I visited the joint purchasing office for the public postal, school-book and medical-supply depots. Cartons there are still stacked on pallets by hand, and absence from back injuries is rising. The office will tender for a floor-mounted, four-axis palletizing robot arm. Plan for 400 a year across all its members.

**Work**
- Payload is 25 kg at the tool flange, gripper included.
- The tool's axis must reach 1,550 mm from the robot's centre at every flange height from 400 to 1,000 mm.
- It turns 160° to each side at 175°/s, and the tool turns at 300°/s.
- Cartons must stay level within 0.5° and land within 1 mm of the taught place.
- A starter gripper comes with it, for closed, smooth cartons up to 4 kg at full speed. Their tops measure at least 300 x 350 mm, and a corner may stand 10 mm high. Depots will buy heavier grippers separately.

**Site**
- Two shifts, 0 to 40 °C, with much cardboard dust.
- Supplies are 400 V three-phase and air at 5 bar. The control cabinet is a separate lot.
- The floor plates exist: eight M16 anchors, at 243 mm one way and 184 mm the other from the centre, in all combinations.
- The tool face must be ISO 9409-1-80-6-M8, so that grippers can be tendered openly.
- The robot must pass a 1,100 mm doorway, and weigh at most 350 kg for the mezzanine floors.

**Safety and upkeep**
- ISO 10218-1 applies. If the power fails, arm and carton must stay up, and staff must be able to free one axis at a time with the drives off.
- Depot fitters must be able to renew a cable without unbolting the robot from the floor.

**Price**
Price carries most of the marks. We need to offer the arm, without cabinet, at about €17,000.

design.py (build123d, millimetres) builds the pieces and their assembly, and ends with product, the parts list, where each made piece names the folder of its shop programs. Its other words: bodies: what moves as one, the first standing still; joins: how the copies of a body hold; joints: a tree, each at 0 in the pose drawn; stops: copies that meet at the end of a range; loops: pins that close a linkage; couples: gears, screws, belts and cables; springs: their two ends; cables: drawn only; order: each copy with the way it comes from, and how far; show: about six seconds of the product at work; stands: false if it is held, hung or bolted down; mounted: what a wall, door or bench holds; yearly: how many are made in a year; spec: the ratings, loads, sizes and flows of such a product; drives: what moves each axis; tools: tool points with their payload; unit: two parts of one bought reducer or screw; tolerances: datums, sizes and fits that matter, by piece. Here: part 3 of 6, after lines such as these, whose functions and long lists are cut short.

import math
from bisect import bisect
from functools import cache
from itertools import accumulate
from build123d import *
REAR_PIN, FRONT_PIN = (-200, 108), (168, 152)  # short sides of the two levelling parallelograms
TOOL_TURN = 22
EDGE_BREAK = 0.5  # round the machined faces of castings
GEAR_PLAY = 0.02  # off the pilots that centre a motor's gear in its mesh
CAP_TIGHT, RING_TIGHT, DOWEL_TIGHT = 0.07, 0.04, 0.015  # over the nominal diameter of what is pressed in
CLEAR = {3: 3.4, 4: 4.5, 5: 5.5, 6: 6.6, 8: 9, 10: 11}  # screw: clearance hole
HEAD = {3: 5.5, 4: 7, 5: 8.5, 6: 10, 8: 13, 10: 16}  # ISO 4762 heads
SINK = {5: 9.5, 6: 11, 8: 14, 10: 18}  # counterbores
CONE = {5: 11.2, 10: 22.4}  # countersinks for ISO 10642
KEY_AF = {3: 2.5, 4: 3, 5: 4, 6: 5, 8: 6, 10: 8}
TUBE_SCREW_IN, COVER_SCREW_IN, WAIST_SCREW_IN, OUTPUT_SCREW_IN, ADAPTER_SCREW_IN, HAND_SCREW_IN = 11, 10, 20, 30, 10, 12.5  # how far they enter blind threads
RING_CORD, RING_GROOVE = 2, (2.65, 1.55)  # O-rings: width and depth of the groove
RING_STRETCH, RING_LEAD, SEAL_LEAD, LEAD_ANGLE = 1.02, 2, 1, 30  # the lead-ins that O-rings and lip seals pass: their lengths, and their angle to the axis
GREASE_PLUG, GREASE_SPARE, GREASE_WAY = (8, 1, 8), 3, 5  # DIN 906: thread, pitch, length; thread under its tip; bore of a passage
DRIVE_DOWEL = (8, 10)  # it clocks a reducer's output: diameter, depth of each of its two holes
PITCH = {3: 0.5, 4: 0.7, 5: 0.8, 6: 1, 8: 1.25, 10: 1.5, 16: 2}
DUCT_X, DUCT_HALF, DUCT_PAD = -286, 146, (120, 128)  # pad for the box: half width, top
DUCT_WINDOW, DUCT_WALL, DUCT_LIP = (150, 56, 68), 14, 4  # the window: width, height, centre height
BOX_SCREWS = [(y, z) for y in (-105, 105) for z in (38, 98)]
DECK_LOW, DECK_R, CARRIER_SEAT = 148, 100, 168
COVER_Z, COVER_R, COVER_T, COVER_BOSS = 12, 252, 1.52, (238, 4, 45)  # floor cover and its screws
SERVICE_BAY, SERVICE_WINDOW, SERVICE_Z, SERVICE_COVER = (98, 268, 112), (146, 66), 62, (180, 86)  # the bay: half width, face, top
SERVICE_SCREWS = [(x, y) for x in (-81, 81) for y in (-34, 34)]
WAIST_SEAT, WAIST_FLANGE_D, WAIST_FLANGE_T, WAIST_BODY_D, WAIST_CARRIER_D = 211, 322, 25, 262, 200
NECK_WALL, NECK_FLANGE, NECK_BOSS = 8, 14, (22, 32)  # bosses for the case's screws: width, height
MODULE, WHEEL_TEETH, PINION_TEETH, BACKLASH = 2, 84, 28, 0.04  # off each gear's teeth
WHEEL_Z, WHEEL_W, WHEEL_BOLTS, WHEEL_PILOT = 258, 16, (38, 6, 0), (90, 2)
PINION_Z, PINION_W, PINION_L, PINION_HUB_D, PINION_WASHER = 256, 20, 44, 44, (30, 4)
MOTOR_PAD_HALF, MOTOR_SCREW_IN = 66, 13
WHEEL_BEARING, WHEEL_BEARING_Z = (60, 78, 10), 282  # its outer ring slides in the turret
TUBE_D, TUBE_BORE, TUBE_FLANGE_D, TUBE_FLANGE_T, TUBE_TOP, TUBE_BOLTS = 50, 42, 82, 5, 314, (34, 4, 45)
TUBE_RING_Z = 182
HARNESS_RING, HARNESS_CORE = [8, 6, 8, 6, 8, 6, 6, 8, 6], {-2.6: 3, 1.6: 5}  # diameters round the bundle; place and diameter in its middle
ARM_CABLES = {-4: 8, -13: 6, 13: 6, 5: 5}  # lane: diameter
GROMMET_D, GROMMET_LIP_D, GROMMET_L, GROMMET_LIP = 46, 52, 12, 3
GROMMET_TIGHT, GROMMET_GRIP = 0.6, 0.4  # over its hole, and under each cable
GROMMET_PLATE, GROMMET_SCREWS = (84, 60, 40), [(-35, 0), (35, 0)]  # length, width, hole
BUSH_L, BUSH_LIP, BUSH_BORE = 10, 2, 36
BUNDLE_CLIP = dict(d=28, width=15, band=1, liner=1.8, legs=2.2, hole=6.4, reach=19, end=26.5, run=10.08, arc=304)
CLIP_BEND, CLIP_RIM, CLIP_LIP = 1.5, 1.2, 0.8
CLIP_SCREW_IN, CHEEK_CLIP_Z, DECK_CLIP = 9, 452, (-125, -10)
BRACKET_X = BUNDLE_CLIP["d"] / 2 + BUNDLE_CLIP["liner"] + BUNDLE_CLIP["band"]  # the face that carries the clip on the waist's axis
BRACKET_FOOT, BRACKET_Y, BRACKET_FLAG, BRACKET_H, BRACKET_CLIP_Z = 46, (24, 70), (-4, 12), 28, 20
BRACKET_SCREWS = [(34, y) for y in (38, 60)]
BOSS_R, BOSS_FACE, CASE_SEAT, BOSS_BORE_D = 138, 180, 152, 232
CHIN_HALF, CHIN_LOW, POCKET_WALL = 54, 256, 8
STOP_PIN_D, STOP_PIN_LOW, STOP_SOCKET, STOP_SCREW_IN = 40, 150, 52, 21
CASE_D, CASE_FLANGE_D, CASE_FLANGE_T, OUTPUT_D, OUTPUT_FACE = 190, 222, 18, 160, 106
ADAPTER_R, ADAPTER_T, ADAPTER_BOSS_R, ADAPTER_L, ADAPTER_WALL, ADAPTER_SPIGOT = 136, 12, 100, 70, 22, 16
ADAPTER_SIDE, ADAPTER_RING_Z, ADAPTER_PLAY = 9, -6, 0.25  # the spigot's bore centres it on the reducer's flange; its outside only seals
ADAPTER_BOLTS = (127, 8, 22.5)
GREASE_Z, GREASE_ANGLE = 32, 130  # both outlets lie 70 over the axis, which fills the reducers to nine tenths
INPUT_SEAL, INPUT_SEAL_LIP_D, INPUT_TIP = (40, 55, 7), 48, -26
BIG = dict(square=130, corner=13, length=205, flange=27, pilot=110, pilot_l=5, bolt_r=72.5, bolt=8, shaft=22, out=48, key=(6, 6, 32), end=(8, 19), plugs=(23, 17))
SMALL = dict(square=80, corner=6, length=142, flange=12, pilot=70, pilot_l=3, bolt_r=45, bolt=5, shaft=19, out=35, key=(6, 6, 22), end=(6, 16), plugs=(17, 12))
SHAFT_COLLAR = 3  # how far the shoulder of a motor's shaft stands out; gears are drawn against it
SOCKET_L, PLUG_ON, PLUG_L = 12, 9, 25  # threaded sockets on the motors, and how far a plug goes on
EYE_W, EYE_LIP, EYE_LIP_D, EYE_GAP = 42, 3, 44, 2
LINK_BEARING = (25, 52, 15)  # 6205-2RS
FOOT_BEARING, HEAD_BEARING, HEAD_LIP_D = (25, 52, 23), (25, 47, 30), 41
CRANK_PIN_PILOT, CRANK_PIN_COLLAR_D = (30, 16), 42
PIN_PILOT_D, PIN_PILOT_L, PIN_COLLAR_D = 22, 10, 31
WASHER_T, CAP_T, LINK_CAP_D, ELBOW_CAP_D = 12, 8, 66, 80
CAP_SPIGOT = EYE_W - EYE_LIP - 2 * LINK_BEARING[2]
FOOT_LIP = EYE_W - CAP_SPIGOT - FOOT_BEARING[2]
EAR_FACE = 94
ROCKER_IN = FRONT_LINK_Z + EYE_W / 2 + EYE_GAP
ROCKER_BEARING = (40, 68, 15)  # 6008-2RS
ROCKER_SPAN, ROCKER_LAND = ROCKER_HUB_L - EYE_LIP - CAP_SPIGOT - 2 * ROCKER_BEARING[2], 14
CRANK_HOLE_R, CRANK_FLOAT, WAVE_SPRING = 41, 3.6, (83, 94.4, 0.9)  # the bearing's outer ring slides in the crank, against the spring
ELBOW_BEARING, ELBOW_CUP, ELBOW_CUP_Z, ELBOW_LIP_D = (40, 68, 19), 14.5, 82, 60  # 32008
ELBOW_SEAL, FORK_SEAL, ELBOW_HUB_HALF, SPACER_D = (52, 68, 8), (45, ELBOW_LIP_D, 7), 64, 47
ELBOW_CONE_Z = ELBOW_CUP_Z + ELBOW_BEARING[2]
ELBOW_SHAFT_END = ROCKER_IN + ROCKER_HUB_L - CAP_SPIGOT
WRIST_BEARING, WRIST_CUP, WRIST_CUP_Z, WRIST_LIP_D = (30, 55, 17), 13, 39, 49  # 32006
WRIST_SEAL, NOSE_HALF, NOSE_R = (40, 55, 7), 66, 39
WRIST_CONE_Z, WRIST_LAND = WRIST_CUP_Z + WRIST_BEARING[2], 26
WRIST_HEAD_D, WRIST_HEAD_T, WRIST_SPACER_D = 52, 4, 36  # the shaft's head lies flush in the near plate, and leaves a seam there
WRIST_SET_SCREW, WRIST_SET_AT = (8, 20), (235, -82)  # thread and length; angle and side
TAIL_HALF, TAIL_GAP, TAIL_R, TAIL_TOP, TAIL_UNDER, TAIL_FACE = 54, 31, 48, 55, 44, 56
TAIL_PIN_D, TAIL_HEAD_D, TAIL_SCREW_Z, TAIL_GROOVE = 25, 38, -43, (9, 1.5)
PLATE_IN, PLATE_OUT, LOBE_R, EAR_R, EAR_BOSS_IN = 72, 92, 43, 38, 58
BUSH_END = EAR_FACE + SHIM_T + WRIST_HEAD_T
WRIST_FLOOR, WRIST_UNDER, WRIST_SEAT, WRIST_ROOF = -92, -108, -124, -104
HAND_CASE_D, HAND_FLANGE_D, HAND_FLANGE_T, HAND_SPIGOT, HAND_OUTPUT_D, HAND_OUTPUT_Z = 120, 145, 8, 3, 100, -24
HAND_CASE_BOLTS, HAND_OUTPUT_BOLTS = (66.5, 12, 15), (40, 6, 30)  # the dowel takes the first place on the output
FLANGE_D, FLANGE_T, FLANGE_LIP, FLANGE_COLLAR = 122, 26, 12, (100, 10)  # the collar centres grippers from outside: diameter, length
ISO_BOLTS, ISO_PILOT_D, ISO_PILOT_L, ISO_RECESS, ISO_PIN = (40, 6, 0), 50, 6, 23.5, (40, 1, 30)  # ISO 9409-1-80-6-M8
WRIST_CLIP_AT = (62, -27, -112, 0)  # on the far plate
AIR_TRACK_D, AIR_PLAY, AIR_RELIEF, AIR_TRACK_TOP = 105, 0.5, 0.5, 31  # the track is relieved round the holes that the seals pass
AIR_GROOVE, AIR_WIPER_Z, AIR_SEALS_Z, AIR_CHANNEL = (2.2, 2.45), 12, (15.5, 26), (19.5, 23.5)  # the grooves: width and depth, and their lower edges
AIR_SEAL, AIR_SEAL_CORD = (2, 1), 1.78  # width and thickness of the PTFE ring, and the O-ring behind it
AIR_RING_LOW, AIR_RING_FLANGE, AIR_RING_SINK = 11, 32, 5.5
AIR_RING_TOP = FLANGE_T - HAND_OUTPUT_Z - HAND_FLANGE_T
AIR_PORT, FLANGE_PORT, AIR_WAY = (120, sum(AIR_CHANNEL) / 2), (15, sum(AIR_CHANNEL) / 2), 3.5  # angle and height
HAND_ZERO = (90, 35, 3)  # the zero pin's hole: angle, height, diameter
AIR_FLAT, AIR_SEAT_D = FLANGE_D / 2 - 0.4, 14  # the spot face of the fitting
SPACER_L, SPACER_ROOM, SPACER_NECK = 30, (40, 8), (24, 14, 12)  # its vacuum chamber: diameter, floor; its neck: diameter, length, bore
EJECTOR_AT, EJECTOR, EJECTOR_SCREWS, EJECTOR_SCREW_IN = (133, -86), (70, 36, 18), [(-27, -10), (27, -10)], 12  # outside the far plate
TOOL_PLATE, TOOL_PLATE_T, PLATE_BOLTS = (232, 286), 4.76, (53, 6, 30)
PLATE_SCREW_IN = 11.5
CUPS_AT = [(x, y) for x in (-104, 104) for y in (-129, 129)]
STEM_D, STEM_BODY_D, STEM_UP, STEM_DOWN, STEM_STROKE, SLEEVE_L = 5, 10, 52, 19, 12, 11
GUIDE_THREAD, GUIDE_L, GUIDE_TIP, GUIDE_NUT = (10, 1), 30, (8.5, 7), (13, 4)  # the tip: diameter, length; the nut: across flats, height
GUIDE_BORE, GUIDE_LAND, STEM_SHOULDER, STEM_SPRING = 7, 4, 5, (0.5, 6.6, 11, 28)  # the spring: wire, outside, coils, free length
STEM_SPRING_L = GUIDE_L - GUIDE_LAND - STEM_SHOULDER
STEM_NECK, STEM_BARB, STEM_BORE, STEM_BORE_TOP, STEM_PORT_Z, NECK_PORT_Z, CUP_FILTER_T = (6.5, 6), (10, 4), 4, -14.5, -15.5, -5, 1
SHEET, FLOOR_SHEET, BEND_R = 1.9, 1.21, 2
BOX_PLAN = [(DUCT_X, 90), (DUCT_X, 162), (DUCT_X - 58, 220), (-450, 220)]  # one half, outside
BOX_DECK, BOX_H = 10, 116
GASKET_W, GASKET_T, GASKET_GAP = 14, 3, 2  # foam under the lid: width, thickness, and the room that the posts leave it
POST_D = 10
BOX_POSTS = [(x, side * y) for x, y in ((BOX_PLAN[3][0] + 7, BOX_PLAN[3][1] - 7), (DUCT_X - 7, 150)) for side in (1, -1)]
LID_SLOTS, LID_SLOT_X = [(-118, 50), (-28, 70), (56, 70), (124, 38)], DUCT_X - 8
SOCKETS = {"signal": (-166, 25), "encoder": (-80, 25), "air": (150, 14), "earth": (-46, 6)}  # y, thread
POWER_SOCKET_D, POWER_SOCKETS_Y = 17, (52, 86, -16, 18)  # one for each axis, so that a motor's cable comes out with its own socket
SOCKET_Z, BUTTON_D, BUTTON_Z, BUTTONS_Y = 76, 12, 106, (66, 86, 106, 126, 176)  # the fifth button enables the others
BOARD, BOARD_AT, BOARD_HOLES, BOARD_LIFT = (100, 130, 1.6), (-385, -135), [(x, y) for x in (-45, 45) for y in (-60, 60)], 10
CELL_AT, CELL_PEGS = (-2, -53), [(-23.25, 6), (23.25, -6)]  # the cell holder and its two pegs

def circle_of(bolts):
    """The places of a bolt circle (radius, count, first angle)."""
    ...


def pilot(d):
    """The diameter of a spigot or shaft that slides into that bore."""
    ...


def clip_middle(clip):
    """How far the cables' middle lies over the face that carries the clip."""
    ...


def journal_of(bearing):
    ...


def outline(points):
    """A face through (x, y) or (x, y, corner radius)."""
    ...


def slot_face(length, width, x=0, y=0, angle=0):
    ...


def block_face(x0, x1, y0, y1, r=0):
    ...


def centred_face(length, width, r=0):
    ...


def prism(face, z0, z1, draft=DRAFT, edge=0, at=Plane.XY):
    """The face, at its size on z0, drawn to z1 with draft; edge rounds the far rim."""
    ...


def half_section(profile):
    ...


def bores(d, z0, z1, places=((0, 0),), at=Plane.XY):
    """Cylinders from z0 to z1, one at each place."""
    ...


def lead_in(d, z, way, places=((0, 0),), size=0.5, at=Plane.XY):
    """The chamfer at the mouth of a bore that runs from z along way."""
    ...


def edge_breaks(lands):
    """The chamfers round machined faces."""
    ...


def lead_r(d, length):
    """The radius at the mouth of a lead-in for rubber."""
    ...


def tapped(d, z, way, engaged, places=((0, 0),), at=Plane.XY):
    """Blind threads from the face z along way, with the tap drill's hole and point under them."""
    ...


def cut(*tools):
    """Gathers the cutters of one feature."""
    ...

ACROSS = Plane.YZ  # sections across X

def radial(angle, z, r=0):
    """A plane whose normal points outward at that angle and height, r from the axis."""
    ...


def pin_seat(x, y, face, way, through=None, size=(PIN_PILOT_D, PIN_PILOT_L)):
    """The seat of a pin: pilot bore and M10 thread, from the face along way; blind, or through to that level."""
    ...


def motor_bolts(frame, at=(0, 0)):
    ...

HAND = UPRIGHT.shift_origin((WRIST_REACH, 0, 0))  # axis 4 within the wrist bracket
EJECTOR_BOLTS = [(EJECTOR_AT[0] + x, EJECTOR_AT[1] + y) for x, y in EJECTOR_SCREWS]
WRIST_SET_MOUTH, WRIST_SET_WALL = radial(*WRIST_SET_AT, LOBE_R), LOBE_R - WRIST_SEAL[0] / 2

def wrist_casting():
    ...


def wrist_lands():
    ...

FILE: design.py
def make_wrist_bracket():
    with BuildPart() as part:
        add(wrist_casting())
        add(edge_breaks(wrist_lands()), mode=Mode.SUBTRACT)
        add(cut(bores(WRIST_SEAL[0], -100, 100), bores(WRIST_HEAD_D + 0.5, PLATE_OUT - WRIST_HEAD_T, PLATE_OUT + 1), lead_in(WRIST_SEAL[0], -EAR_FACE, 1),
                lead_in(WRIST_HEAD_D + 0.5, PLATE_OUT, -1)), mode=Mode.SUBTRACT)
        add(bores(WRIST_SET_SCREW[0], 0, -WRIST_SET_WALL - 1, at=WRIST_SET_MOUTH), mode=Mode.SUBTRACT)
        add(pin_seat(*FRONT_PIN, EAR_FACE, -1, EAR_BOSS_IN - 1), mode=Mode.SUBTRACT)
        add(cut(bores(HAND_CASE_D, WRIST_SEAT - 1, WRIST_ROOF, at=HAND), lead_in(HAND_CASE_D, WRIST_SEAT, 1, at=HAND),
                bores(SMALL["pilot"], WRIST_SEAT, WRIST_FLOOR + 1, at=HAND)), mode=Mode.SUBTRACT)
        add(cut(tapped(5, WRIST_SEAT, 1, HAND_SCREW_IN, circle_of(HAND_CASE_BOLTS), HAND), bores(5, WRIST_ROOF - 1, WRIST_FLOOR + 1, motor_bolts(SMALL), HAND)),
            mode=Mode.SUBTRACT)
        add(cut(tapped(5, WRIST_CLIP_AT[2], 1, CLIP_SCREW_IN, [WRIST_CLIP_AT[:2]]), tapped(4, -PLATE_OUT, 1, EJECTOR_SCREW_IN, EJECTOR_BOLTS)), mode=Mode.SUBTRACT)
    return part.part


# ================================================================ turned pieces
# Profiles are (radius, z) or (radius, z, chamfer).
def washer(outside):
    """Thick enough to carry an M10's preload out to a bearing's ring, and countersunk to fit under a cap."""
    return [(CLEAR[10] / 2, 0, 0.3), (outside / 2, 0, 0.3), (outside / 2, WASHER_T, 0.3), (CONE[10] / 2, WASHER_T),
            (CLEAR[10] / 2, WASHER_T - (CONE[10] - CLEAR[10]) / 2)]


def ring(bore, outside, length, edge=0.3):
    return [(bore / 2, 0, edge), (outside / 2, 0, edge), (outside / 2, length, edge), (bore / 2, length, edge)]


def guided_spacer(bore, outside, length, room, land):
    """A land in its middle keeps it centred in a bore of the diameter room until the shaft has passed."""
    r, low, high = room / 2 - 0.3, (length - land) / 2, (length + land) / 2
    return [(bore / 2, 0, 0.6), (outside / 2, 0, 0.3), (outside / 2, low), (r, low, 0.5), (r, high, 0.5), (outside / 2, high), (outside / 2, length, 0.3),
            (bore / 2, length, 0.6)]


def cap_profile(outside, seat):
    """A plain disc whose spigot is pressed into a bearing bore; a blade under its chamfer lifts it."""
    spigot = (seat + CAP_TIGHT) / 2
    return [(spigot - 4, -CAP_SPIGOT, 0.3), (spigot, -CAP_SPIGOT, 0.5), (spigot, 0), (outside / 2, 0, 1), (outside / 2, CAP_T, 1), (0, CAP_T), (0, CAP_T - 2),
            (spigot - 4, CAP_T - 2)]


def ring_groove(bore, z, spigot):
    """The groove for an O-ring, in a spigot of that diameter which enters that bore."""
    width, depth = RING_GROOVE
    return [(spigot / 2, z - width / 2), (bore / 2 - depth, z - width / 2), (bore / 2 - depth, z + width / 2), (spigot / 2, z + width / 2)]

AIR_TRACK_R, AIR_BORE_R, AIR_ROOT_R, AIR_RELIEF_R = (AIR_TRACK_D / 2 + step for step in (0, AIR_PLAY / 2, AIR_GROOVE[1], -AIR_RELIEF))
AIR_RAMP = 2 * AIR_RELIEF
AIR_GROOVES = sorted([AIR_CHANNEL, *((z, z + AIR_GROOVE[0]) for z in (AIR_WIPER_Z, *AIR_SEALS_Z))], reverse=True)
STOP_PIN_L, STEM_END = CHIN_LOW + STOP_SOCKET - STOP_PIN_LOW, -STEM_DOWN - STEM_NECK[1] - STEM_BARB[1]
PIN_END = EYE_LIP + 2 * LINK_BEARING[2]  # from the eye's face to the end washer
TAIL_FLOAT = 1  # at each side of the drive rod's head bearing, since its foot locates it
TAIL_PIN_R, TAIL_STEP_R, TAIL_NECK_R = pilot(TAIL_PIN_D) / 2, pilot(PIN_COLLAR_D) / 2, PIN_COLLAR_D / 2 - TAIL_GROOVE[1]
TAIL_STEP_Z = EYE_W / 2 - PIN_END - TAIL_FLOAT
TAIL_NECK = [TAIL_SCREW_Z + way * TAIL_GROOVE[0] / 2 for way in (-1, 1)]  # the set screw lies in the neck
ELBOW_SHAFT_R, WRIST_SHAFT_R = pilot(ELBOW_BEARING[0]) / 2, pilot(WRIST_BEARING[0]) / 2
ADAPTER_CAVITY, ADAPTER_RECESS = ADAPTER_L - ADAPTER_WALL, ADAPTER_L - BIG["pilot_l"] - 1
INPUT_SEAL_Z = ADAPTER_RECESS - SEAL_LEAD - INPUT_SEAL[2]
ADAPTER_SPIGOT_D, STEM_SLIDE_R = BOSS_BORE_D - ADAPTER_PLAY, (GUIDE_BORE - 0.05) / 2
AIR_RING_RECESS = AIR_RING_TOP - HAND_SPIGOT - 0.5
PROFILES = {
    "Link pin": [(CLEAR[10] / 2, -EYE_GAP - PIN_PILOT_L), (pilot(PIN_PILOT_D) / 2, -EYE_GAP - PIN_PILOT_L, 0.6), (pilot(PIN_PILOT_D) / 2, -EYE_GAP),
                 (PIN_COLLAR_D / 2, -EYE_GAP, 0.3), (PIN_COLLAR_D / 2, EYE_LIP, 0.3),
                 (pilot(LINK_BEARING[0]) / 2, EYE_LIP), (pilot(LINK_BEARING[0]) / 2, PIN_END - 0.5, 0.6), (CLEAR[10] / 2, PIN_END - 0.5)],
    "Crank pin": [(CLEAR[10] / 2, -EYE_GAP - CRANK_PIN_PILOT[1]), (pilot(CRANK_PIN_PILOT[0]) / 2, -EYE_GAP - CRANK_PIN_PILOT[1], 0.6),
                  (pilot(CRANK_PIN_PILOT[0]) / 2, -EYE_GAP), (CRANK_PIN_COLLAR_D / 2, -EYE_GAP, 0.3), (CRANK_PIN_COLLAR_D / 2, FOOT_LIP - 2, 0.3),
                  (PIN_COLLAR_D / 2, FOOT_LIP - 2), (PIN_COLLAR_D / 2, FOOT_LIP, 0.3), (pilot(FOOT_BEARING[0]) / 2, FOOT_LIP),
                  (pilot(FOOT_BEARING[0]) / 2, PIN_END - 0.5, 0.6), (CLEAR[10] / 2, PIN_END - 0.5)],
    "Pin washer": washer(PIN_COLLAR_D),
    "Shaft washer": washer(SPACER_D),
    "Link cap": cap_profile(LINK_CAP_D, LINK_BEARING[1]),
    "Elbow cap": cap_profile(ELBOW_CAP_D, ELBOW_BEARING[1]),
    "Rod eye ring": ring(HEAD_LIP_D, HEAD_BEARING[1] + RING_TIGHT, CAP_SPIGOT, 0.5),
    "Tail pin": [(0, -TAIL_FACE - 5), (TAIL_HEAD_D / 2, -TAIL_FACE - 5, 0.8), (TAIL_HEAD_D / 2, -TAIL_FACE), (TAIL_STEP_R, -TAIL_FACE),
                 (TAIL_STEP_R, TAIL_NECK[0]), (TAIL_NECK_R, TAIL_NECK[0]), (TAIL_NECK_R, TAIL_NECK[1]), (TAIL_STEP_R, TAIL_NECK[1]),
                 (TAIL_STEP_R, TAIL_STEP_Z, 0.8), (TAIL_PIN_R, TAIL_STEP_Z), (TAIL_PIN_R, TAIL_FACE, 0.8), (0, TAIL_FACE)],
    "Near tail spacer": ring(TAIL_PIN_D + 0.03, PIN_COLLAR_D + RING_TIGHT, TAIL_FACE - EYE_W / 2 + EYE_LIP - TAIL_FLOAT, 0.5),
    "Elbow shaft": [(0, 0.5 - ELBOW_CONE_Z), (ELBOW_SHAFT_R, 0.5 - ELBOW_CONE_Z, 1), (ELBOW_SHAFT_R, ELBOW_CONE_Z), (SPACER_D / 2, ELBOW_CONE_Z, 0.3),
                    (SPACER_D / 2, ELBOW_CONE_Z + 4), (ELBOW_SEAL[0] / 2, ELBOW_CONE_Z + 4, 0.5),
                    (ELBOW_SEAL[0] / 2, ROCKER_IN - 1, 1.2), (SPACER_D / 2, ROCKER_IN - 1), (SPACER_D / 2, ROCKER_IN + EYE_LIP, 0.3),
                    (ELBOW_SHAFT_R, ROCKER_IN + EYE_LIP), (ELBOW_SHAFT_R, ELBOW_SHAFT_END - 0.5, 1), (0, ELBOW_SHAFT_END - 0.5)],
    # The elbow's and the wrist's spacers are chosen by length, in steps of 0.02, to set the preload of the taper rollers.
    "Elbow spacer": ring(ELBOW_BEARING[0] + 0.1, FORK_SEAL[0], ELBOW_CUP_Z - ELBOW_HUB_HALF, 0.5),
    "Rocker inner spacer": guided_spacer(ROCKER_BEARING[0] + 0.1, SPACER_D, ROCKER_SPAN, ELBOW_LIP_D, ROCKER_LAND),
    "Rocker outer spacer": ring(ELBOW_LIP_D, ROCKER_BEARING[1] - 0.2, ROCKER_SPAN),
    "Wrist shaft": [(0, 0.5 - BUSH_END), (WRIST_SHAFT_R, 0.5 - BUSH_END, 1), (WRIST_SHAFT_R, WRIST_CONE_Z), (pilot(WRIST_SEAL[0]) / 2, WRIST_CONE_Z, 1),
                    (pilot(WRIST_SEAL[0]) / 2, PLATE_OUT - WRIST_HEAD_T), (WRIST_HEAD_D / 2, PLATE_OUT - WRIST_HEAD_T, 0.3), (WRIST_HEAD_D / 2, PLATE_OUT, 0.3),
                    (0, PLATE_OUT)],
    "Wrist spacer": guided_spacer(WRIST_BEARING[0] + 0.1, WRIST_SPACER_D, 2 * WRIST_CUP_Z, WRIST_LIP_D, WRIST_LAND),
    "Wrist bush": [(WRIST_BEARING[0] / 2, -BUSH_END, 0.5), (WRIST_HEAD_D / 2, -BUSH_END, 0.5), (WRIST_HEAD_D / 2, WRIST_HEAD_T - BUSH_END),
                   (pilot(WRIST_SEAL[0]) / 2, WRIST_HEAD_T - BUSH_END),
                   (pilot(WRIST_SEAL[0]) / 2, -WRIST_CONE_Z, 1), (WRIST_BEARING[0] / 2, -WRIST_CONE_Z, 0.5)],
    "Stop pin": [(0, 0), (pilot(STOP_PIN_D) / 2, 0, 1.5), (pilot(STOP_PIN_D) / 2, STOP_PIN_L, 1.5), (0, STOP_PIN_L)],
    "Cable tube": [(TUBE_BORE / 2, -TUBE_FLANGE_T, 1), (TUBE_FLANGE_D / 2, -TUBE_FLANGE_T, 0.5), (TUBE_FLANGE_D / 2, 0), (pilot(TUBE_D) / 2, 0),
                   *ring_groove(TUBE_D, TUBE_RING_Z - DECK_LOW, pilot(TUBE_D)),
                   (pilot(TUBE_D) / 2, TUBE_TOP - DECK_LOW, 1), (TUBE_BORE / 2, TUBE_TOP - DECK_LOW, 1)],
    "Motor adapter": [(CASE_FLANGE_D / 2, -ADAPTER_SPIGOT, 1), (ADAPTER_SPIGOT_D / 2, -ADAPTER_SPIGOT, 1), *ring_groove(BOSS_BORE_D, ADAPTER_RING_Z, ADAPTER_SPIGOT_D),
                      (ADAPTER_SPIGOT_D / 2, 0), (ADAPTER_R, 0, EDGE_BREAK), (ADAPTER_R, ADAPTER_T, 1),
                      (ADAPTER_BOSS_R, ADAPTER_T), (ADAPTER_BOSS_R, ADAPTER_L, 4), (BIG["pilot"] / 2, ADAPTER_L, 0.5), (BIG["pilot"] / 2, ADAPTER_RECESS),
                      (lead_r(INPUT_SEAL[1], SEAL_LEAD), ADAPTER_RECESS), (INPUT_SEAL[1] / 2, ADAPTER_RECESS - SEAL_LEAD), (INPUT_SEAL[1] / 2, INPUT_SEAL_Z),
                      (INPUT_SEAL_LIP_D / 2, INPUT_SEAL_Z), (INPUT_SEAL_LIP_D / 2, ADAPTER_CAVITY),
                      (ADAPTER_BOSS_R - ADAPTER_SIDE, ADAPTER_CAVITY), (ADAPTER_BOSS_R - ADAPTER_SIDE, 0), (CASE_FLANGE_D / 2, 0)],
    "Waist wheel": [(TUBE_D / 2 + 2, WHEEL_PILOT[1]), (WHEEL_PILOT[0] / 2, WHEEL_PILOT[1]), (WHEEL_PILOT[0] / 2, 0, 0.3), (MODULE * (WHEEL_TEETH + 2) / 2, 0),
                    (MODULE * (WHEEL_TEETH + 2) / 2, WHEEL_W), (WHEEL_BEARING[0] / 2 + 3, WHEEL_W), (WHEEL_BEARING[0] / 2 + 3, WHEEL_BEARING_Z - WHEEL_Z),
                    (journal_of(WHEEL_BEARING) / 2, WHEEL_BEARING_Z - WHEEL_Z),
                    (journal_of(WHEEL_BEARING) / 2, WHEEL_BEARING_Z - WHEEL_Z + WHEEL_BEARING[2], 0.5),
                    (TUBE_D / 2 + 2, WHEEL_BEARING_Z - WHEEL_Z + WHEEL_BEARING[2])],
    "Waist pinion": [(BIG["shaft"] / 2, 0, 0.5), (MODULE * (PINION_TEETH + 2) / 2, 0), (MODULE * (PINION_TEETH + 2) / 2, PINION_W),
                     (PINION_HUB_D / 2, PINION_W), (PINION_HUB_D / 2, PINION_L, 0.5), (BIG["shaft"] / 2, PINION_L, 0.5)],
    "Pinion washer": [(CLEAR[8] / 2, 0), (PINION_WASHER[0] / 2, 0, 0.3), (PINION_WASHER[0] / 2, PINION_WASHER[1], 0.3), (CLEAR[8] / 2, PINION_WASHER[1])],
    "Tool flange": [(ISO_PILOT_D / 2 + RING_GROOVE[0], 0), (FLANGE_COLLAR[0] / 2, 0, 0.5), (FLANGE_COLLAR[0] / 2, FLANGE_COLLAR[1]),
                    (AIR_TRACK_R, FLANGE_COLLAR[1], 0.5), (AIR_TRACK_R, AIR_CHANNEL[0] - AIR_RAMP), (AIR_RELIEF_R, AIR_CHANNEL[0]),
                    (AIR_RELIEF_R, AIR_CHANNEL[1]), (AIR_TRACK_R, AIR_CHANNEL[1] + AIR_RAMP), (AIR_TRACK_R, AIR_TRACK_TOP), (AIR_RELIEF_R, AIR_TRACK_TOP + 2 * AIR_RAMP),
                    (AIR_RELIEF_R, FLANGE_T + FLANGE_LIP, 0.5), (HAND_OUTPUT_D / 2, FLANGE_T + FLANGE_LIP, 0.5), (HAND_OUTPUT_D / 2, FLANGE_T),
                    (0, FLANGE_T), (0, ISO_RECESS), (ISO_PILOT_D / 2, ISO_RECESS), (ISO_PILOT_D / 2, RING_GROOVE[1]),
                    (ISO_PILOT_D / 2 + RING_GROOVE[0], RING_GROOVE[1])],
    "Air ring": [(AIR_BORE_R, AIR_RING_LOW, 0.3), (FLANGE_D / 2, AIR_RING_LOW, 0.5), (FLANGE_D / 2, AIR_RING_FLANGE),
                 (HAND_FLANGE_D / 2, AIR_RING_FLANGE, 0.5), (HAND_FLANGE_D / 2, AIR_RING_TOP, 0.5), (HAND_CASE_D / 2, AIR_RING_TOP, 0.5),
                 (HAND_CASE_D / 2, AIR_RING_RECESS), (AIR_BORE_R, AIR_RING_RECESS),
                 *(point for low, high in AIR_GROOVES for point in ((AIR_BORE_R, high), (AIR_ROOT_R, high), (AIR_ROOT_R, low), (AIR_BORE_R, low)))],
    "Tool spacer": [(0, -SPACER_NECK[1]), (SPACER_NECK[0] / 2, -SPACER_NECK[1], 1), (SPACER_NECK[0] / 2, 0), (FLANGE_D / 2, 0, 0.5), (FLANGE_D / 2, SPACER_L, 0.6),
                    (pilot(ISO_PILOT_D) / 2, SPACER_L), (pilot(ISO_PILOT_D) / 2, SPACER_L + ISO_PILOT_L, 0.5), (SPACER_ROOM[0] / 2, SPACER_L + ISO_PILOT_L),
                    (SPACER_ROOM[0] / 2, SPACER_ROOM[1]), (SPACER_NECK[2] / 2, SPACER_ROOM[1]), (SPACER_NECK[2] / 2, 2 - SPACER_NECK[1]), (0, 2 - SPACER_NECK[1])],
    "Cup stem": [(0, STEM_UP), (STEM_D / 2, STEM_UP, 0.6), (STEM_D / 2, STEM_SHOULDER), (STEM_SLIDE_R, STEM_SHOULDER), (STEM_SLIDE_R, -STEM_STROKE),
                 (STEM_BODY_D / 2, -STEM_STROKE), (STEM_BODY_D / 2, -STEM_DOWN), (STEM_NECK[0] / 2, -STEM_DOWN), (STEM_NECK[0] / 2, -STEM_DOWN - STEM_NECK[1]),
                 (STEM_BARB[0] / 2, -STEM_DOWN - STEM_NECK[1]), (STEM_BARB[0] / 2, STEM_END, 1), (0, STEM_END)],
    "Stem guide": [(GUIDE_BORE / 2, 0), (GUIDE_THREAD[0] / 2, 0, 0.6), (GUIDE_THREAD[0] / 2, GUIDE_L - GUIDE_TIP[1]), (GUIDE_TIP[0] / 2, GUIDE_L - GUIDE_TIP[1]),
                   (GUIDE_TIP[0] / 2, GUIDE_L), ((STEM_D + 0.1) / 2, GUIDE_L), ((STEM_D + 0.1) / 2, GUIDE_L - GUIDE_LAND), (GUIDE_BORE / 2, GUIDE_L - GUIDE_LAND)],
}
SHAFT_THREAD = 18  # how far the end screws enter the elbow and wrist shafts


def turned(name, *cutters):
    """A turned piece, less its holes."""
    with BuildPart() as part:
        revolve(half_section(PROFILES[name]), Axis.Z)
        for cutter in cutters:
            add(cutter, mode=Mode.SUBTRACT)
    return part.part


def ends_of(name):
    return min(p[1] for p in PROFILES[name]), max(p[1] for p in PROFILES[name])


def make_link_pin():
    return turned("Link pin")


def make_crank_pin():
    return turned("Crank pin")


def make_pin_washer():
    return turned("Pin washer")


def make_shaft_washer():
    return turned("Shaft washer")


def make_link_cap():
    return turned("Link cap")


def make_elbow_cap():
    return turned("Elbow cap")


def make_rod_eye_ring():
    return turned("Rod eye ring")


def make_tail_pin():
    return turned("Tail pin")


def make_near_tail_spacer():
    return turned("Near tail spacer")


def make_elbow_shaft():
    low, high = ends_of("Elbow shaft")
    return turned("Elbow shaft", tapped(10, low, 1, SHAFT_THREAD), tapped(10, high, -1, SHAFT_THREAD))


def make_elbow_spacer():
    return turned("Elbow spacer")


def make_rocker_inner_spacer():
    return turned("Rocker inner spacer")


def make_rocker_outer_spacer():
    return turned("Rocker outer spacer")


def make_wrist_shaft():
    return turned("Wrist shaft", tapped(10, ends_of("Wrist shaft")[0], 1, SHAFT_THREAD))


def make_wrist_spacer():
    return turned("Wrist spacer")


def make_wrist_bush():
    return turned("Wrist bush")


def make_stop_pin():
    return turned("Stop pin", tapped(10, STOP_PIN_L, -1, STOP_SCREW_IN))


def make_pinion_washer():
    return turned("Pinion washer")


def make_cable_tube():
    return turned("Cable tube", bores(CLEAR[5], -TUBE_FLANGE_T - 1, 1, circle_of(TUBE_BOLTS)))


ADAPTER_SINK, ADAPTER_PORT = 7, radial(GREASE_ANGLE, GREASE_Z, ADAPTER_BOSS_R)


def make_motor_adapter():
    screws = circle_of(ADAPTER_BOLTS)
    return turned("Motor adapter", bores(CLEAR[6], -1, ADAPTER_T, screws), bores(SINK[6], ADAPTER_T - ADAPTER_SINK, ADAPTER_T + 1, screws),
                  lead_in(SINK[6], ADAPTER_T, -1, screws),
                  tapped(8, ADAPTER_L, -1, MOTOR_SCREW_IN, motor_bolts(BIG)), bores(GREASE_PLUG[0], -ADAPTER_SIDE - 2, 1, at=ADAPTER_PORT))


def tooth_gaps(teeth):
    """The gaps of an involute spur gear, 20 degrees; a tooth lies on +X."""
    pitch, angle = MODULE * teeth / 2, math.radians(20)
    base, root, tip = pitch * math.cos(angle), pitch - 1.25 * MODULE, pitch + MODULE + 0.5
    involute = lambda r: math.tan(math.acos(min(base / r, 1))) - math.acos(min(base / r, 1))
    half = lambda r: math.pi / 2 / teeth + BACKLASH / 2 / pitch - involute(pitch) + involute(r)
    start = max(base, root + 0.6)
    flank = lambda way: [(r * math.cos(half(r)), way * r * math.sin(half(r))) for r in (start, (start + tip) / 2, tip)]
    foot = lambda way: (root * math.cos(0.65 * half(start)), way * root * math.sin(0.65 * half(start)))
    with BuildSketch() as gap:
        with BuildLine():
            ThreePointArc(*flank(1))
            ThreePointArc(*flank(-1))
            Polyline(flank(1)[0], foot(1), foot(-1), flank(-1)[0])
            Line(flank(1)[2], flank(-1)[2])
        make_face()
    tool = prism(gap.sketch, -1, PINION_W + 0.5, 0)
    return [Rot(0, 0, (k + 0.5) * 360 / teeth) * tool for k in range(teeth)]


def key_top(frame):
    return frame["shaft"] / 2 + frame["key"][1] / 2 - 0.5


def keyway_top(frame):
    return key_top(frame) + 0.3


def keyway(frame, z0, z1):
    """DIN 6885 keyway in a hub, toward +X."""
    width = frame["key"][0]
    return prism(block_face(0, keyway_top(frame), -width / 2, width / 2), z0, z1, 0)


def make_waist_wheel():
    return turned("Waist wheel", tooth_gaps(WHEEL_TEETH), bores(CLEAR[5], -1, WHEEL_W + 1, circle_of(WHEEL_BOLTS)))


def make_waist_pinion():
    return turned("Waist pinion", tooth_gaps(PINION_TEETH), keyway(BIG, -1, PINION_L + 1))


FLANGE_SINK, SPACER_SINK, DOWEL, DOWEL_HOLE_L = 18.5, 12, (8, 42), 8.3  # blind holes shut the dowel in at both ends
FLANGE_SCREWS, FLANGE_ZERO = circle_of(HAND_OUTPUT_BOLTS)[1:], radial(HAND_ZERO[0] - TOOL_TURN, HAND_ZERO[1])
CUP_ANGLES = [math.degrees(math.atan2(y, x)) for x, y in CUPS_AT]
NECK_PORTS = [radial(angle, NECK_PORT_Z - TOOL_PLATE_T, SPACER_NECK[0] / 2) for angle in CUP_ANGLES]


def make_tool_flange():
    return turned("Tool flange", bores(CLEAR[8], 0, FLANGE_T + 1, FLANGE_SCREWS), bores(SINK[8], -1, FLANGE_SINK, FLANGE_SCREWS),
                  tapped(8, 0, 1, 16, circle_of(ISO_BOLTS)), bores(DOWEL[0], -1, FLANGE_T + 1, circle_of(ISO_PIN)),
                  bores(AIR_WAY, 0, FLANGE_D, at=radial(*FLANGE_PORT)), bores(HAND_ZERO[2], 0, FLANGE_D, at=FLANGE_ZERO))


def make_air_ring():
    screws, port = circle_of(HAND_CASE_BOLTS), radial(*AIR_PORT)
    return turned("Air ring", bores(CLEAR[5], AIR_RING_FLANGE, AIR_RING_TOP + 1, screws), bores(SINK[5], AIR_RING_FLANGE - 1, AIR_RING_FLANGE + AIR_RING_SINK, screws),
                  bores(5, 0, FLANGE_D, at=port), bores(AIR_SEAT_D, AIR_FLAT, FLANGE_D, at=port), bores(HAND_ZERO[2], 0, HAND_FLANGE_D, at=radial(*HAND_ZERO[:2])))


def make_tool_spacer():
    screws = circle_of(ISO_BOLTS)
    return turned("Tool spacer", bores(CLEAR[8], 0, SPACER_L + 1, screws), bores(SINK[8], -1, SPACER_SINK, screws),
                  bores(DOWEL[0], SPACER_L - DOWEL_HOLE_L, SPACER_L + 1, circle_of(ISO_PIN)), tapped(5, 0, 1, PLATE_SCREW_IN, circle_of(PLATE_BOLTS)),
                  *[bores(3, 1, -SPACER_NECK[0] / 3, at=port) for port in NECK_PORTS])


def make_cup_stem():
    # the vacuum passage
    return turned("Cup stem", bores(STEM_BORE, STEM_END - 1, STEM_BORE_TOP), bores(3, 0, STEM_BODY_D, at=radial(0, STEM_PORT_Z)))


def make_stem_guide():
    return turned("Stem guide")


def make_stem_spring():
    """It presses with 1.8 N at rest and 4.8 N at the end of the stroke."""
    wire, outside, _, _ = STEM_SPRING
    return make_sleeve(outside - 2 * wire, outside, STEM_SPRING_L)


# ================================================================ sheet pieces
def flat(face, thickness, *cutters):
    with BuildPart() as part:
        extrude(face, thickness)
        add(cut(*cutters), mode=Mode.SUBTRACT)
    return part.part


def vacuum_plate_face():
    return block_face(-TOOL_PLATE[0] / 2, TOOL_PLATE[0] / 2, -TOOL_PLATE[1] / 2, TOOL_PLATE[1] / 2, 3)


def make_vacuum_plate():
    sinks = [Solid.make_cone(CONE[5] / 2, CLEAR[5] / 2, (CONE[5] - CLEAR[5]) / 2, Plane((x, y, 0))) for x, y in circle_of(PLATE_BOLTS)]
    return flat(vacuum_plate_face(), TOOL_PLATE_T, bores(GUIDE_THREAD[0], -1, 9, CUPS_AT), bores(SPACER_NECK[0] + 1, -1, 9),
                bores(CLEAR[5], -1, 9, circle_of(PLATE_BOLTS)), sinks)


def floor_cover_face():
    with BuildSketch() as sketch:
        Circle(COVER_R)
        add(block_face(DUCT_X + 18, -150, 11 - DUCT_HALF, DUCT_HALF - 11, 6))
    return sketch.sketch


def make_floor_cover():
    return flat(floor_cover_face(), COVER_T, bores(CLEAR[5], -1, 3, circle_of(COVER_BOSS)))


def make_service_cover():
    return flat(centred_face(*SERVICE_COVER, 9), COVER_T, bores(CLEAR[5], -1, 3, SERVICE_SCREWS))


def make_grommet_plate():
    """It holds the split grommet in the lower arm; the wrist's plugs pass through its hole."""
    length, width, hole = GROMMET_PLATE
    return flat(slot_face(length, width), SHEET, bores(hole, -1, 3), bores(CLEAR[5], -1, 3, GROMMET_SCREWS))


def box_face():
    half = [(x, y, SHEET + BEND_R) for x, y in BOX_PLAN[1:]]
    return outline(half + [(x, -y, r) for x, y, r in half[::-1]])


BOX_LOW = BOX_DECK - FLOOR_SHEET
PANEL_HOLES = [(y, SOCKET_Z - BOX_DECK, d + 0.5) for y, d in [*SOCKETS.values(), *((y, POWER_SOCKET_D) for y in POWER_SOCKETS_Y)]]
PANEL_HOLES += [(y, BUTTON_Z - BOX_DECK, BUTTON_D + 0.2) for y in BUTTONS_Y]
BOARD_POSTS = [(BOARD_AT[0] + x, BOARD_AT[1] + y) for x, y in BOARD_HOLES]


def make_box_floor():
    return flat(box_face(), FLOOR_SHEET, bores(CLEAR[5], -1, 3, BOX_POSTS), bores(CLEAR[3], -1, 3, BOARD_POSTS))


def lid_slots():
    return [slot_face(length, 7, LID_SLOT_X, y, 90) for y, length in LID_SLOTS]


def make_box_lid():
    with BuildPart() as part:
        extrude(box_face() - lid_slots(), SHEET)
        chamfer(part.faces().sort_by(Axis.Z)[-1].edges(), EDGE_BREAK)
        add(bores(CLEAR[5], -1, 3, BOX_POSTS), mode=Mode.SUBTRACT)
    return part.part


def make_box_wall():
    """One strip, folded round the box and open toward the base."""
    with BuildSketch() as band:
        add(box_face())
        offset(box_face(), -SHEET, mode=Mode.SUBTRACT)
        with Locations((DUCT_X, 0)):
            Rectangle(10, 2 * BOX_PLAN[0][1], mode=Mode.SUBTRACT)
    holes = [bores(d, BOX_PLAN[3][0] - 1, BOX_PLAN[3][0] + 3, [(y, z)], ACROSS) for y, z, d in PANEL_HOLES]
    return flat(band.sketch, BOX_H - GASKET_GAP, bores(CLEAR[5], DUCT_X - 3, DUCT_X + 1, [(y, z - BOX_DECK) for y, z in BOX_SCREWS], ACROSS), *holes)


def make_harness_bracket():
    """An angle on the turret's deck that holds the bundle over the cable tube."""
    (near, far), (tip, under) = BRACKET_Y, BRACKET_FLAG
    angle = outline([(BRACKET_X, 0, SHEET + BEND_R), (BRACKET_FOOT, 0), (BRACKET_FOOT, SHEET), (BRACKET_X + SHEET, SHEET, BEND_R),
                     (BRACKET_X + SHEET, BRACKET_H), (BRACKET_X, BRACKET_H)])
    with BuildPart() as part:
        add(prism(angle, -near, -far, 0, at=Plane.XZ))
        add(prism(block_face(tip, near, under, BRACKET_H), BRACKET_X, BRACKET_X + SHEET, 0, at=ACROSS))
        add(cut(bores(CLEAR[5], -1, 3, BRACKET_SCREWS), bores(CLEAR[6], 0, BRACKET_FOOT, [(BUNDLE_CLIP["reach"], BRACKET_CLIP_Z)], ACROSS)), mode=Mode.SUBTRACT)
    return part.part


def make_brake_board():
    """Brake release and encoder battery board."""
    return flat(block_face(-BOARD[0] / 2, BOARD[0] / 2, -BOARD[1] / 2, BOARD[1] / 2), BOARD[2], bores(3.2, -1, 3, BOARD_HOLES),
                bores(2.65, -1, 3, [(CELL_AT[0] + x, CELL_AT[1] + y) for x, y in CELL_PEGS]))


# ================================================================ bought pieces
def lathed(profile, *cutters):
    with BuildPart() as part:
        revolve(half_section(profile), Axis.Z)
        for cutter in cutters:
            add(cutter, mode=Mode.SUBTRACT)
    return part.part


def hexagon(across, z0, z1):
    with BuildSketch() as sketch:
        RegularPolygon(across / 2, 6, major_radius=False)
    return prism(sketch.sketch, z0, z1, 0)


@cache
def make_cap_screw(d, length):
    return lathed([(0, -length), (d / 2, -length, 0.4 * PITCH[d]), (d / 2, 0), (HEAD[d] / 2, 0), (HEAD[d] / 2, d, 0.09 * d), (0, d)],
                  hexagon(KEY_AF[d], 0.45 * d, d + 1))


@cache
def make_button_screw(d, length):
    return lathed([(0, -length), (d / 2, -length, 0.4 * PITCH[d]), (d / 2, 0), (0.95 * d, 0), (0.95 * d, 0.08 * d), (0.75 * d, 0.35 * d), (0.42 * d, 0.55 * d),
                   (0, 0.55 * d)], hexagon(0.6 * d, 0.2 * d, d))


@cache
def make_countersunk_screw(d, length):
    return lathed([(0, -length), (d / 2, -length, 0.4 * PITCH[d]), (d / 2, (d - CONE[d]) / 2), (CONE[d] / 2, 0), (0, 0)], hexagon(0.6 * d, -0.4 * d, 1))


@cache
def make_set_screw(d, length):
    return lathed([(0, -length), (d / 2, -length, 0.1 * d), (d / 2, 0), (0, 0)], hexagon(d / 2, -0.4 * length, 1))


@cache
def make_grease_plug(size):
    """Its thread tapers 1 in 16; the upper half, which binds in the port, is drawn at the port's diameter."""
    d, pitch, length = size
    return lathed([(0, -length), (d / 2 - length / 64, -length, 0.6 * pitch), (d / 2, -length / 2), (d / 2, 0, 0.5 * pitch), (0, 0)],
                  hexagon(d / 2, -length / 2, 1))


def make_nut(d, across, height):
    with BuildPart() as part:
        add(hexagon(across, 0, height))
        add(bores(d, -1, height + 1), mode=Mode.SUBTRACT)
    return part.part


def make_lock_nut():
    """ISO 7040 M5."""
    with BuildPart() as part:
        add(make_nut(5, 8, 4.7))
        revolve(half_section([(2.5, 4.7), (3.75, 4.7), (3.2, 6.2), (2.5, 6.2)]), Axis.Z)
    return part.part


def make_sleeve(bore, outside, length):
    return lathed([(bore / 2, 0), (outside / 2, 0), (outside / 2, length), (bore / 2, length)])


def diamond_relief(d, z0, z1):
    """It relieves a pin along X, so that the pin only clocks what the pilots centre."""
    return prism(block_face(-d, d, -d, d) - outline([(0.4 * d, 0), (0, 0.7 * d), (-0.4 * d, 0), (0, -0.7 * d)]), z0, z1, 0)


def make_dowel():
    """Pressed in at its middle, with a diamond head at each end."""
    d, length = DOWEL
    end = (length - FLANGE_T) / 2
    tip, shank = (d - 0.05) / 2, (d + DOWEL_TIGHT) / 2
    profile = [(0, 0), (tip, 0, 0.5), (tip, end + 0.5), (shank, end + 1), (shank, length - end - 1), (tip, length - end - 0.5), (tip, length, 0.5), (0, length)]
    return lathed(profile, diamond_relief(d, -1, end), diamond_relief(d, length - end, length + 1))


def make_drive_dowel():
    """A press shank, and one diamond head."""
    d, depth = DRIVE_DOWEL
    tip, shank, length = pilot(d) / 2, (d + DOWEL_TIGHT) / 2, 2 * depth - 1
    return lathed([(0, 0), (shank, 0, 0.5), (shank, depth - 1), (tip, depth - 0.5), (tip, length, 1), (0, length)], diamond_relief(d, depth, length + 1))


def make_ball_inner(size):
    bore, outside, width = size
    r = (bore + 0.32 * (outside - bore)) / 2
    return lathed([(bore / 2, 0, 0.6), (r, 0), (r, width), (bore / 2, width, 0.6)])


def make_ball_outer(size):
    bore, outside, width = size
    inside = bore + 0.32 * (outside - bore) + 0.1
    return lathed([(inside / 2, 0), (outside / 2, 0, 0.6), (outside / 2, width, 0.6), (inside / 2, width)])

def ball_track(size, play=0):
    """The balls or rollers, which locate one ring on the other, as one torus."""
    bore, outside, width = size
    with BuildPart() as part:
        with Locations((0, 0, width / 2)):
            Torus((bore + outside) / 4, (outside - bore) / 7 + play)
    return part.part


def taper_race(size):
    """The cup's raceway radius at its back, and its slope."""
    return size[0] / 2 + 0.56 * (size[1] - size[0]) / 2, 0.27


def make_taper_cup(size, width):
    r, slope = taper_race(size)
    return lathed([(r, 0), (size[1] / 2, 0, 0.8), (size[1] / 2, width), (r + slope * width, width)])


def make_taper_cone(size):
    """The inner ring with its rollers and cage as one cone; its back is at the far end."""
    bore, outside, width = size
    r, slope = taper_race(size)
    rib = bore / 2 + 0.25 * (outside - bore) / 2
    return lathed([(bore / 2, 0), (rib, 0), (rib, 2), (r + slope * 2 - 0.04, 2), (r + slope * (width - 3) - 0.04, width - 3), (rib + 2, width - 3),
                   (rib + 2, width), (bore / 2, width, 0.8)])


def make_shaft_seal(size):
    bore, outside, width = size
    return lathed([(bore / 2, width - 2), (bore / 2 + 2, 0), (outside / 2, 0, 0.4), (outside / 2, width), (outside / 2 - 2, width), (outside / 2 - 2, 1.5),
                   (bore / 2 + 3, 1.5), (bore / 2 + 2.5, width - 1), (bore / 2 + 0.5, width - 1)])


def make_o_ring(inside, cord=RING_CORD):
    """Drawn round, so that it reaches into what squeezes it."""
    with BuildPart() as part:
        Torus((inside + cord) / 2, cord / 2)
    return part.part


def make_spigot_ring(bore):
    """The O-ring as it lies stretched on a spigot that enters that bore."""
    return make_o_ring(bore - 2 * RING_CORD)


def make_air_seal():
    width, thick = AIR_SEAL
    return lathed(ring(AIR_TRACK_D, AIR_TRACK_D + 2 * thick, width, 0.2))


def make_air_seal_spring():
    """The O-ring that presses the PTFE ring on its track, and does not slide itself."""
    return make_o_ring(AIR_TRACK_R + AIR_SEAL[1] + AIR_ROOT_R - AIR_SEAL_CORD, AIR_SEAL_CORD)


BONDED = (8.7, 10.6, 14, 1)  # bonded seal M8: inside of the lip, inside and outside of the steel ring, thickness


def make_bonded_lip():
    inside, web, _, thick = BONDED
    r, w = inside / 2, web / 2 - 0.01
    return lathed([(r, 0.3 * thick), ((3 * r + w) / 4, -0.15), ((r + w) / 2, -0.15), (w, 0), (w, thick), ((r + w) / 2, thick + 0.15),
                   ((3 * r + w) / 4, thick + 0.15), (r, 0.7 * thick)])


def make_tube_bush():
    """It keeps the cables off the mouth of the cable tube."""
    return lathed([(BUSH_BORE / 2, -BUSH_LIP, 1.5), (TUBE_D / 2, -BUSH_LIP, 0.5), (TUBE_D / 2, 0), (TUBE_BORE / 2, 0), (TUBE_BORE / 2, BUSH_L, 1),
                   (BUSH_BORE / 2, BUSH_L, 1)])


def make_arm_grommet():
    """It grips the four lines to the wrist; z = 0 is its ledge."""
    holes = [bores(d - GROMMET_GRIP, -GROMMET_L - 1, GROMMET_LIP + 1, [(0, lane)]) for lane, d in ARM_CABLES.items()]
    r = (GROMMET_D + GROMMET_TIGHT) / 2
    return lathed([(0, -GROMMET_L), (r, -GROMMET_L, 1), (r, 0), (GROMMET_LIP_D / 2, 0), (GROMMET_LIP_D / 2, GROMMET_LIP, 1), (0, GROMMET_LIP)], *holes)


def make_clip_band(clip):
    """Drawn closed on z = 0, with the cables along Y and the screw toward +X."""
    t = clip["band"]
    r, bend, top = clip["d"] / 2 + clip["liner"] + t / 2, CLIP_BEND + t / 2, clip["legs"] - t / 2
    fall = math.degrees(math.asin((r + t / 2 - top - bend) / (r + bend)))
    knee = (r + bend) * math.cos(math.radians(fall))
    with BuildPart() as part:
        with BuildLine(Plane.XZ) as path:
            Line((clip["end"], t / 2), (0, t / 2))
            CenterArc((0, r + t / 2), r, -90, -270 - fall)
            CenterArc((knee, top + bend), bend, 180 - fall, 90 + fall)
            Line((knee, top), (clip["end"], top))
        with BuildSketch(Plane(origin=(clip["end"], 0, t / 2), x_dir=(0, 1, 0), z_dir=(-1, 0, 0))):
            Rectangle(clip["width"], t)
        sweep(path=path.line)
        add(bores(clip["hole"], -1, clip["legs"] + 1, [(clip["reach"], 0)]), mode=Mode.SUBTRACT)
        fillet(part.edges().filter_by(Axis.Z).group_by(Axis.X)[-1], 0.4 * clip["width"])
    return part.part


def make_clip_liner(clip):
    """A channel that grips the band's edges; the screw presses its lips flat on the face below."""
    t, wall = clip["band"], clip["band"] + clip["liner"]
    with BuildPart() as part:
        with BuildSketch(Plane.YZ) as channel:
            with Locations((0, (wall - CLIP_LIP) / 2)):
                Rectangle(clip["width"] + 2 * CLIP_RIM, wall + CLIP_LIP)
            with Locations((0, t / 2)):
                Rectangle(clip["width"] + 0.1, t + 0.1, mode=Mode.SUBTRACT)
            with Locations((0, -0.5)):
                Rectangle(clip["width"] - 4, 1.2, mode=Mode.SUBTRACT)
        extrude(amount=clip["run"])
        revolve(channel.sketch, axis=Axis((0, 0, clip_middle(clip)), (0, 1, 0)), revolution_arc=clip["arc"])
        split(bisect_by=Plane.XY)
    return part.part


def make_wave_spring():
    """Three waves, at their working height; free, they stand 7 high."""
    inside, outside, t = WAVE_SPRING
    rise = (CRANK_FLOAT - t) / 2
    rims = [Edge.make_spline([(x, y, rise + rise * math.cos(3 * math.atan2(y, x))) for x, y in circle_of((d / 2, 36, 0))], periodic=True)
            for d in (inside, outside)]
    with BuildPart() as part:
        extrude(Face.make_surface_from_curves(*rims), amount=t, dir=(0, 0, 1))
    return part.part


HARNESS_D = HARNESS_RING + list(HARNESS_CORE.values())
TUBE_PLACES = [circle_of(((BUNDLE_CLIP["d"] - d) / 2, len(HARNESS_RING), 0))[k] for k, d in enumerate(HARNESS_RING)] + [(x, 0) for x in HARNESS_CORE]
DUCT_PLACES = [(4.6 * y, -1.8 * x) for x, y in TUBE_PLACES]


def make_duct_grommet():
    """It is squeezed into the cast window between box and base, with a lip on each side of the wall, and grips each cable."""
    width, height, _ = DUCT_WINDOW
    edge = lambda grow: centred_face(width + 2 * grow, height + 2 * grow, 15 + grow)
    with BuildPart() as part:
        extrude(edge(1), DUCT_WALL)
        extrude(edge(5), -DUCT_LIP)
        add(prism(edge(4), DUCT_WALL, DUCT_WALL + DUCT_LIP, 45))
        add(cut(*[bores(d - GROMMET_GRIP, -DUCT_LIP, DUCT_WALL + DUCT_LIP, [place]) for d, place in zip(HARNESS_D, DUCT_PLACES)]), mode=Mode.SUBTRACT)
    return part.part


def make_lid_gasket():
    """Foam tape round the lid's underside, punched for the posts; it also closes the lid's slots. z = 0 is the lid."""
    with BuildSketch() as band:
        add(box_face())
        offset(box_face(), -GASKET_W, kind=Kind.INTERSECTION, mode=Mode.SUBTRACT)
    return flat(band.sketch, -GASKET_T, bores(POST_D, 1, -GASKET_T - 1, BOX_POSTS))


def make_buffer(d, height, thread, stud):
    return lathed([(0, -stud), (thread / 2, -stud, 0.5), (thread / 2, 0), (d / 2, 0), (d / 2, height, 2), (0, height)])


def make_key(frame):
    """Form A parallel key, lying in the motor's shaft."""
    width, height, length = frame["key"]
    low = key_top(frame) - height
    return prism(slot_face(length, width, 0, frame["out"] - 3 - length / 2, 90), low, low + height, 0, at=ACROSS)


# Servo motors: the flange's face is z = 0
def motor_stages(frame):
    """Where the stator begins and ends, and where brake and encoder lie."""
    length = frame["length"]
    return -0.13 * length, -0.52 * length, -0.55 * length, -0.68 * length, -0.72 * length, -0.8 * length


def motor_bore(frame):
    return round(frame["square"] * (0.88 if frame is BIG else 0.82))


def make_motor_frame(frame):
    half, corner, length, flange, head = frame["square"] / 2, frame["corner"], frame["length"], frame["flange"], HEAD[frame["bolt"]]
    square = lambda h, c: outline([(sx * x, sy * y, 3) for sx, sy in ((1, 1), (-1, 1), (-1, -1), (1, -1)) for x, y in ((h, h - c), (h - c, h))[::sx * sy]])
    with BuildPart() as part:
        extrude(square(half, corner), -length)
        fillet(part.faces().sort_by(Axis.Z)[0].edges(), 2)
        add(bores(frame["pilot"] - GEAR_PLAY, 0, frame["pilot_l"]))
        # a flute in each corner lets a straight driver reach the flange's screws
        with PolarLocations(frame["bolt_r"], 4, 45):
            add(prism(slot_face(60, head + 2, 30 - head / 2 - 1), -flange, -length - 1, 0), mode=Mode.SUBTRACT)
        add(bores(CLEAR[frame["bolt"]], -flange - 1, 1, motor_bolts(frame)), mode=Mode.SUBTRACT)
        if frame is BIG:  # the corners are relieved behind the flange
            with PolarLocations(half * math.sqrt(2) - 4, 4, 45):
                add(prism(block_face(-14, 14, -30, 30), -flange, -flange - 9, 0), mode=Mode.SUBTRACT)
        else:  # the laminated middle stands back from flange and encoder cap
            add(prism(block_face(-50, 50, -50, 50), -flange, 44 - length, 0) - prism(square(half - 2, corner), 0, -length, 0), mode=Mode.SUBTRACT)
        # sockets for power, and for encoder and brake
        for z, d in motor_sockets(frame):
            add(bores(d, half - 3, half + SOCKET_L, at=radial(180, z)))
        stages = motor_stages(frame)
        add(bores(motor_bore(frame), stages[0] + 6, 4 - length), mode=Mode.SUBTRACT)
        add(bores(frame["shaft"] + 2 * SHAFT_COLLAR + 0.1, stages[0], frame["pilot_l"] + 1), mode=Mode.SUBTRACT)
    return part.part


def motor_sockets(frame):
    return [(-share * frame["length"], d) for share, d in zip((0.36, 0.62), frame["plugs"])]


def make_plug(d):
    """A keyed round plug with its coupling nut and cord grip: z = 0 is the socket's face."""
    return lathed([(d / 2, -PLUG_ON, 0.4), (d / 2 + 2, -PLUG_ON, 0.5), (d / 2 + 2, 4, 0.5), (d / 2, 4), (d / 2, 10), (min(d / 2, 7), PLUG_L - PLUG_ON, 0.5),
                   (0, PLUG_L - PLUG_ON), (0, 0), (d / 2, 0)])


def rotor_d(frame):
    return round(frame["square"] * 0.58)


def make_motor_stator(frame):
    top, low = motor_stages(frame)[:2]
    inside, outside = rotor_d(frame) / 2 + 0.5, motor_bore(frame) / 2
    return lathed([(inside, low + 6), (inside + 3, low + 6), (inside + 3, low, 1), (outside - 3, low, 1), (outside - 3, low + 6), (outside, low + 6),
                   (outside, top - 6), (outside - 3, top - 6), (outside - 3, top, 1), (inside + 3, top, 1), (inside + 3, top - 6), (inside, top - 6)])


def shaft_shoulder(frame):
    """Where a gear's hub stops, 1 mm clear of the motor's pilot."""
    return frame["pilot_l"] + 1


def make_motor_rotor(frame):
    top, low, _, _, _, end = motor_stages(frame)
    shaft, tip, (thread, depth) = frame["shaft"] / 2, frame["out"], frame["end"]
    return lathed([(0, end), (shaft, end), (shaft, low + 6), (rotor_d(frame) / 2, low + 6), (rotor_d(frame) / 2, top - 6), (shaft + 6, top - 6),
                   (shaft + 6, top + 5.9), (shaft + SHAFT_COLLAR, top + 5.9), (shaft + SHAFT_COLLAR, shaft_shoulder(frame)), (shaft, shaft_shoulder(frame)),
                   (shaft, tip, 0.8), (0, tip)], make_key(frame), bores(thread, tip - depth, tip + 1))


def make_motor_brake(frame):
    top, low = motor_stages(frame)[2:4]
    inside, outside = frame["shaft"] / 2 + 0.05, motor_bore(frame) / 2
    return lathed([(inside, low), (outside, low), (outside, top - 8), (outside - 8, top - 8), (outside - 8, top - 4), (outside - 2, top - 4),
                   (outside - 2, top), (inside, top)])


def make_motor_encoder(frame):
    top, low = motor_stages(frame)[4:]
    inside, outside = frame["shaft"] / 2 + 0.05, motor_bore(frame) / 2
    return lathed([(inside, low), (24, low, 1), (24, top - 2), (outside, top - 2), (outside, top), (inside, top)])


def reducer_case(body_d, flange_d, carrier_d, low, flange, top, collar, *cutters):
    r, gap = carrier_d / 2 + 0.05, (body_d + carrier_d) / 4 + 0.05
    under = [(pilot(body_d) / 2, low, 0.5), (pilot(body_d) / 2, flange[0])] if low < flange[0] else []
    over = [(pilot(body_d) / 2, flange[1]), (pilot(body_d) / 2, top, 0.5)] if top > flange[1] else []
    return lathed([(r, low), *under, (flange_d / 2, flange[0], 0.5), (flange_d / 2, flange[1], 0.5), *over, (r, top), (r, collar[1] + 0.05),
                   (gap, collar[1] + 0.05), (gap, collar[0] - 0.05), (r, collar[0] - 0.05)], *cutters)


def reducer_carrier(body_d, carrier_d, low, top, collar, inside, *cutters):
    r, wide = pilot(carrier_d) / 2, (body_d + carrier_d) / 4
    return lathed([(r, low, 0.5), (r, collar[0]), (wide, collar[0]), (wide, collar[1]), (r, collar[1]), (r, top), *inside], *cutters)


def spigot_groove(bore, z):
    width, depth = RING_GROOVE
    return Pos(0, 0, z - width / 2) * make_sleeve(bore - 2 * depth, bore + 2, width)


def face_groove(inside, z):
    """For an O-ring of that size, in a face that looks down."""
    width, depth = RING_GROOVE
    return Pos(0, 0, z - 1) * make_sleeve(inside + RING_CORD - width, inside + RING_CORD + width, depth + 1)


WAIST_LOW, WAIST_COLLAR, WAIST_RING_Z = CARRIER_SEAT - WAIST_SEAT, (-20, 14), NECK_FLANGE / 2
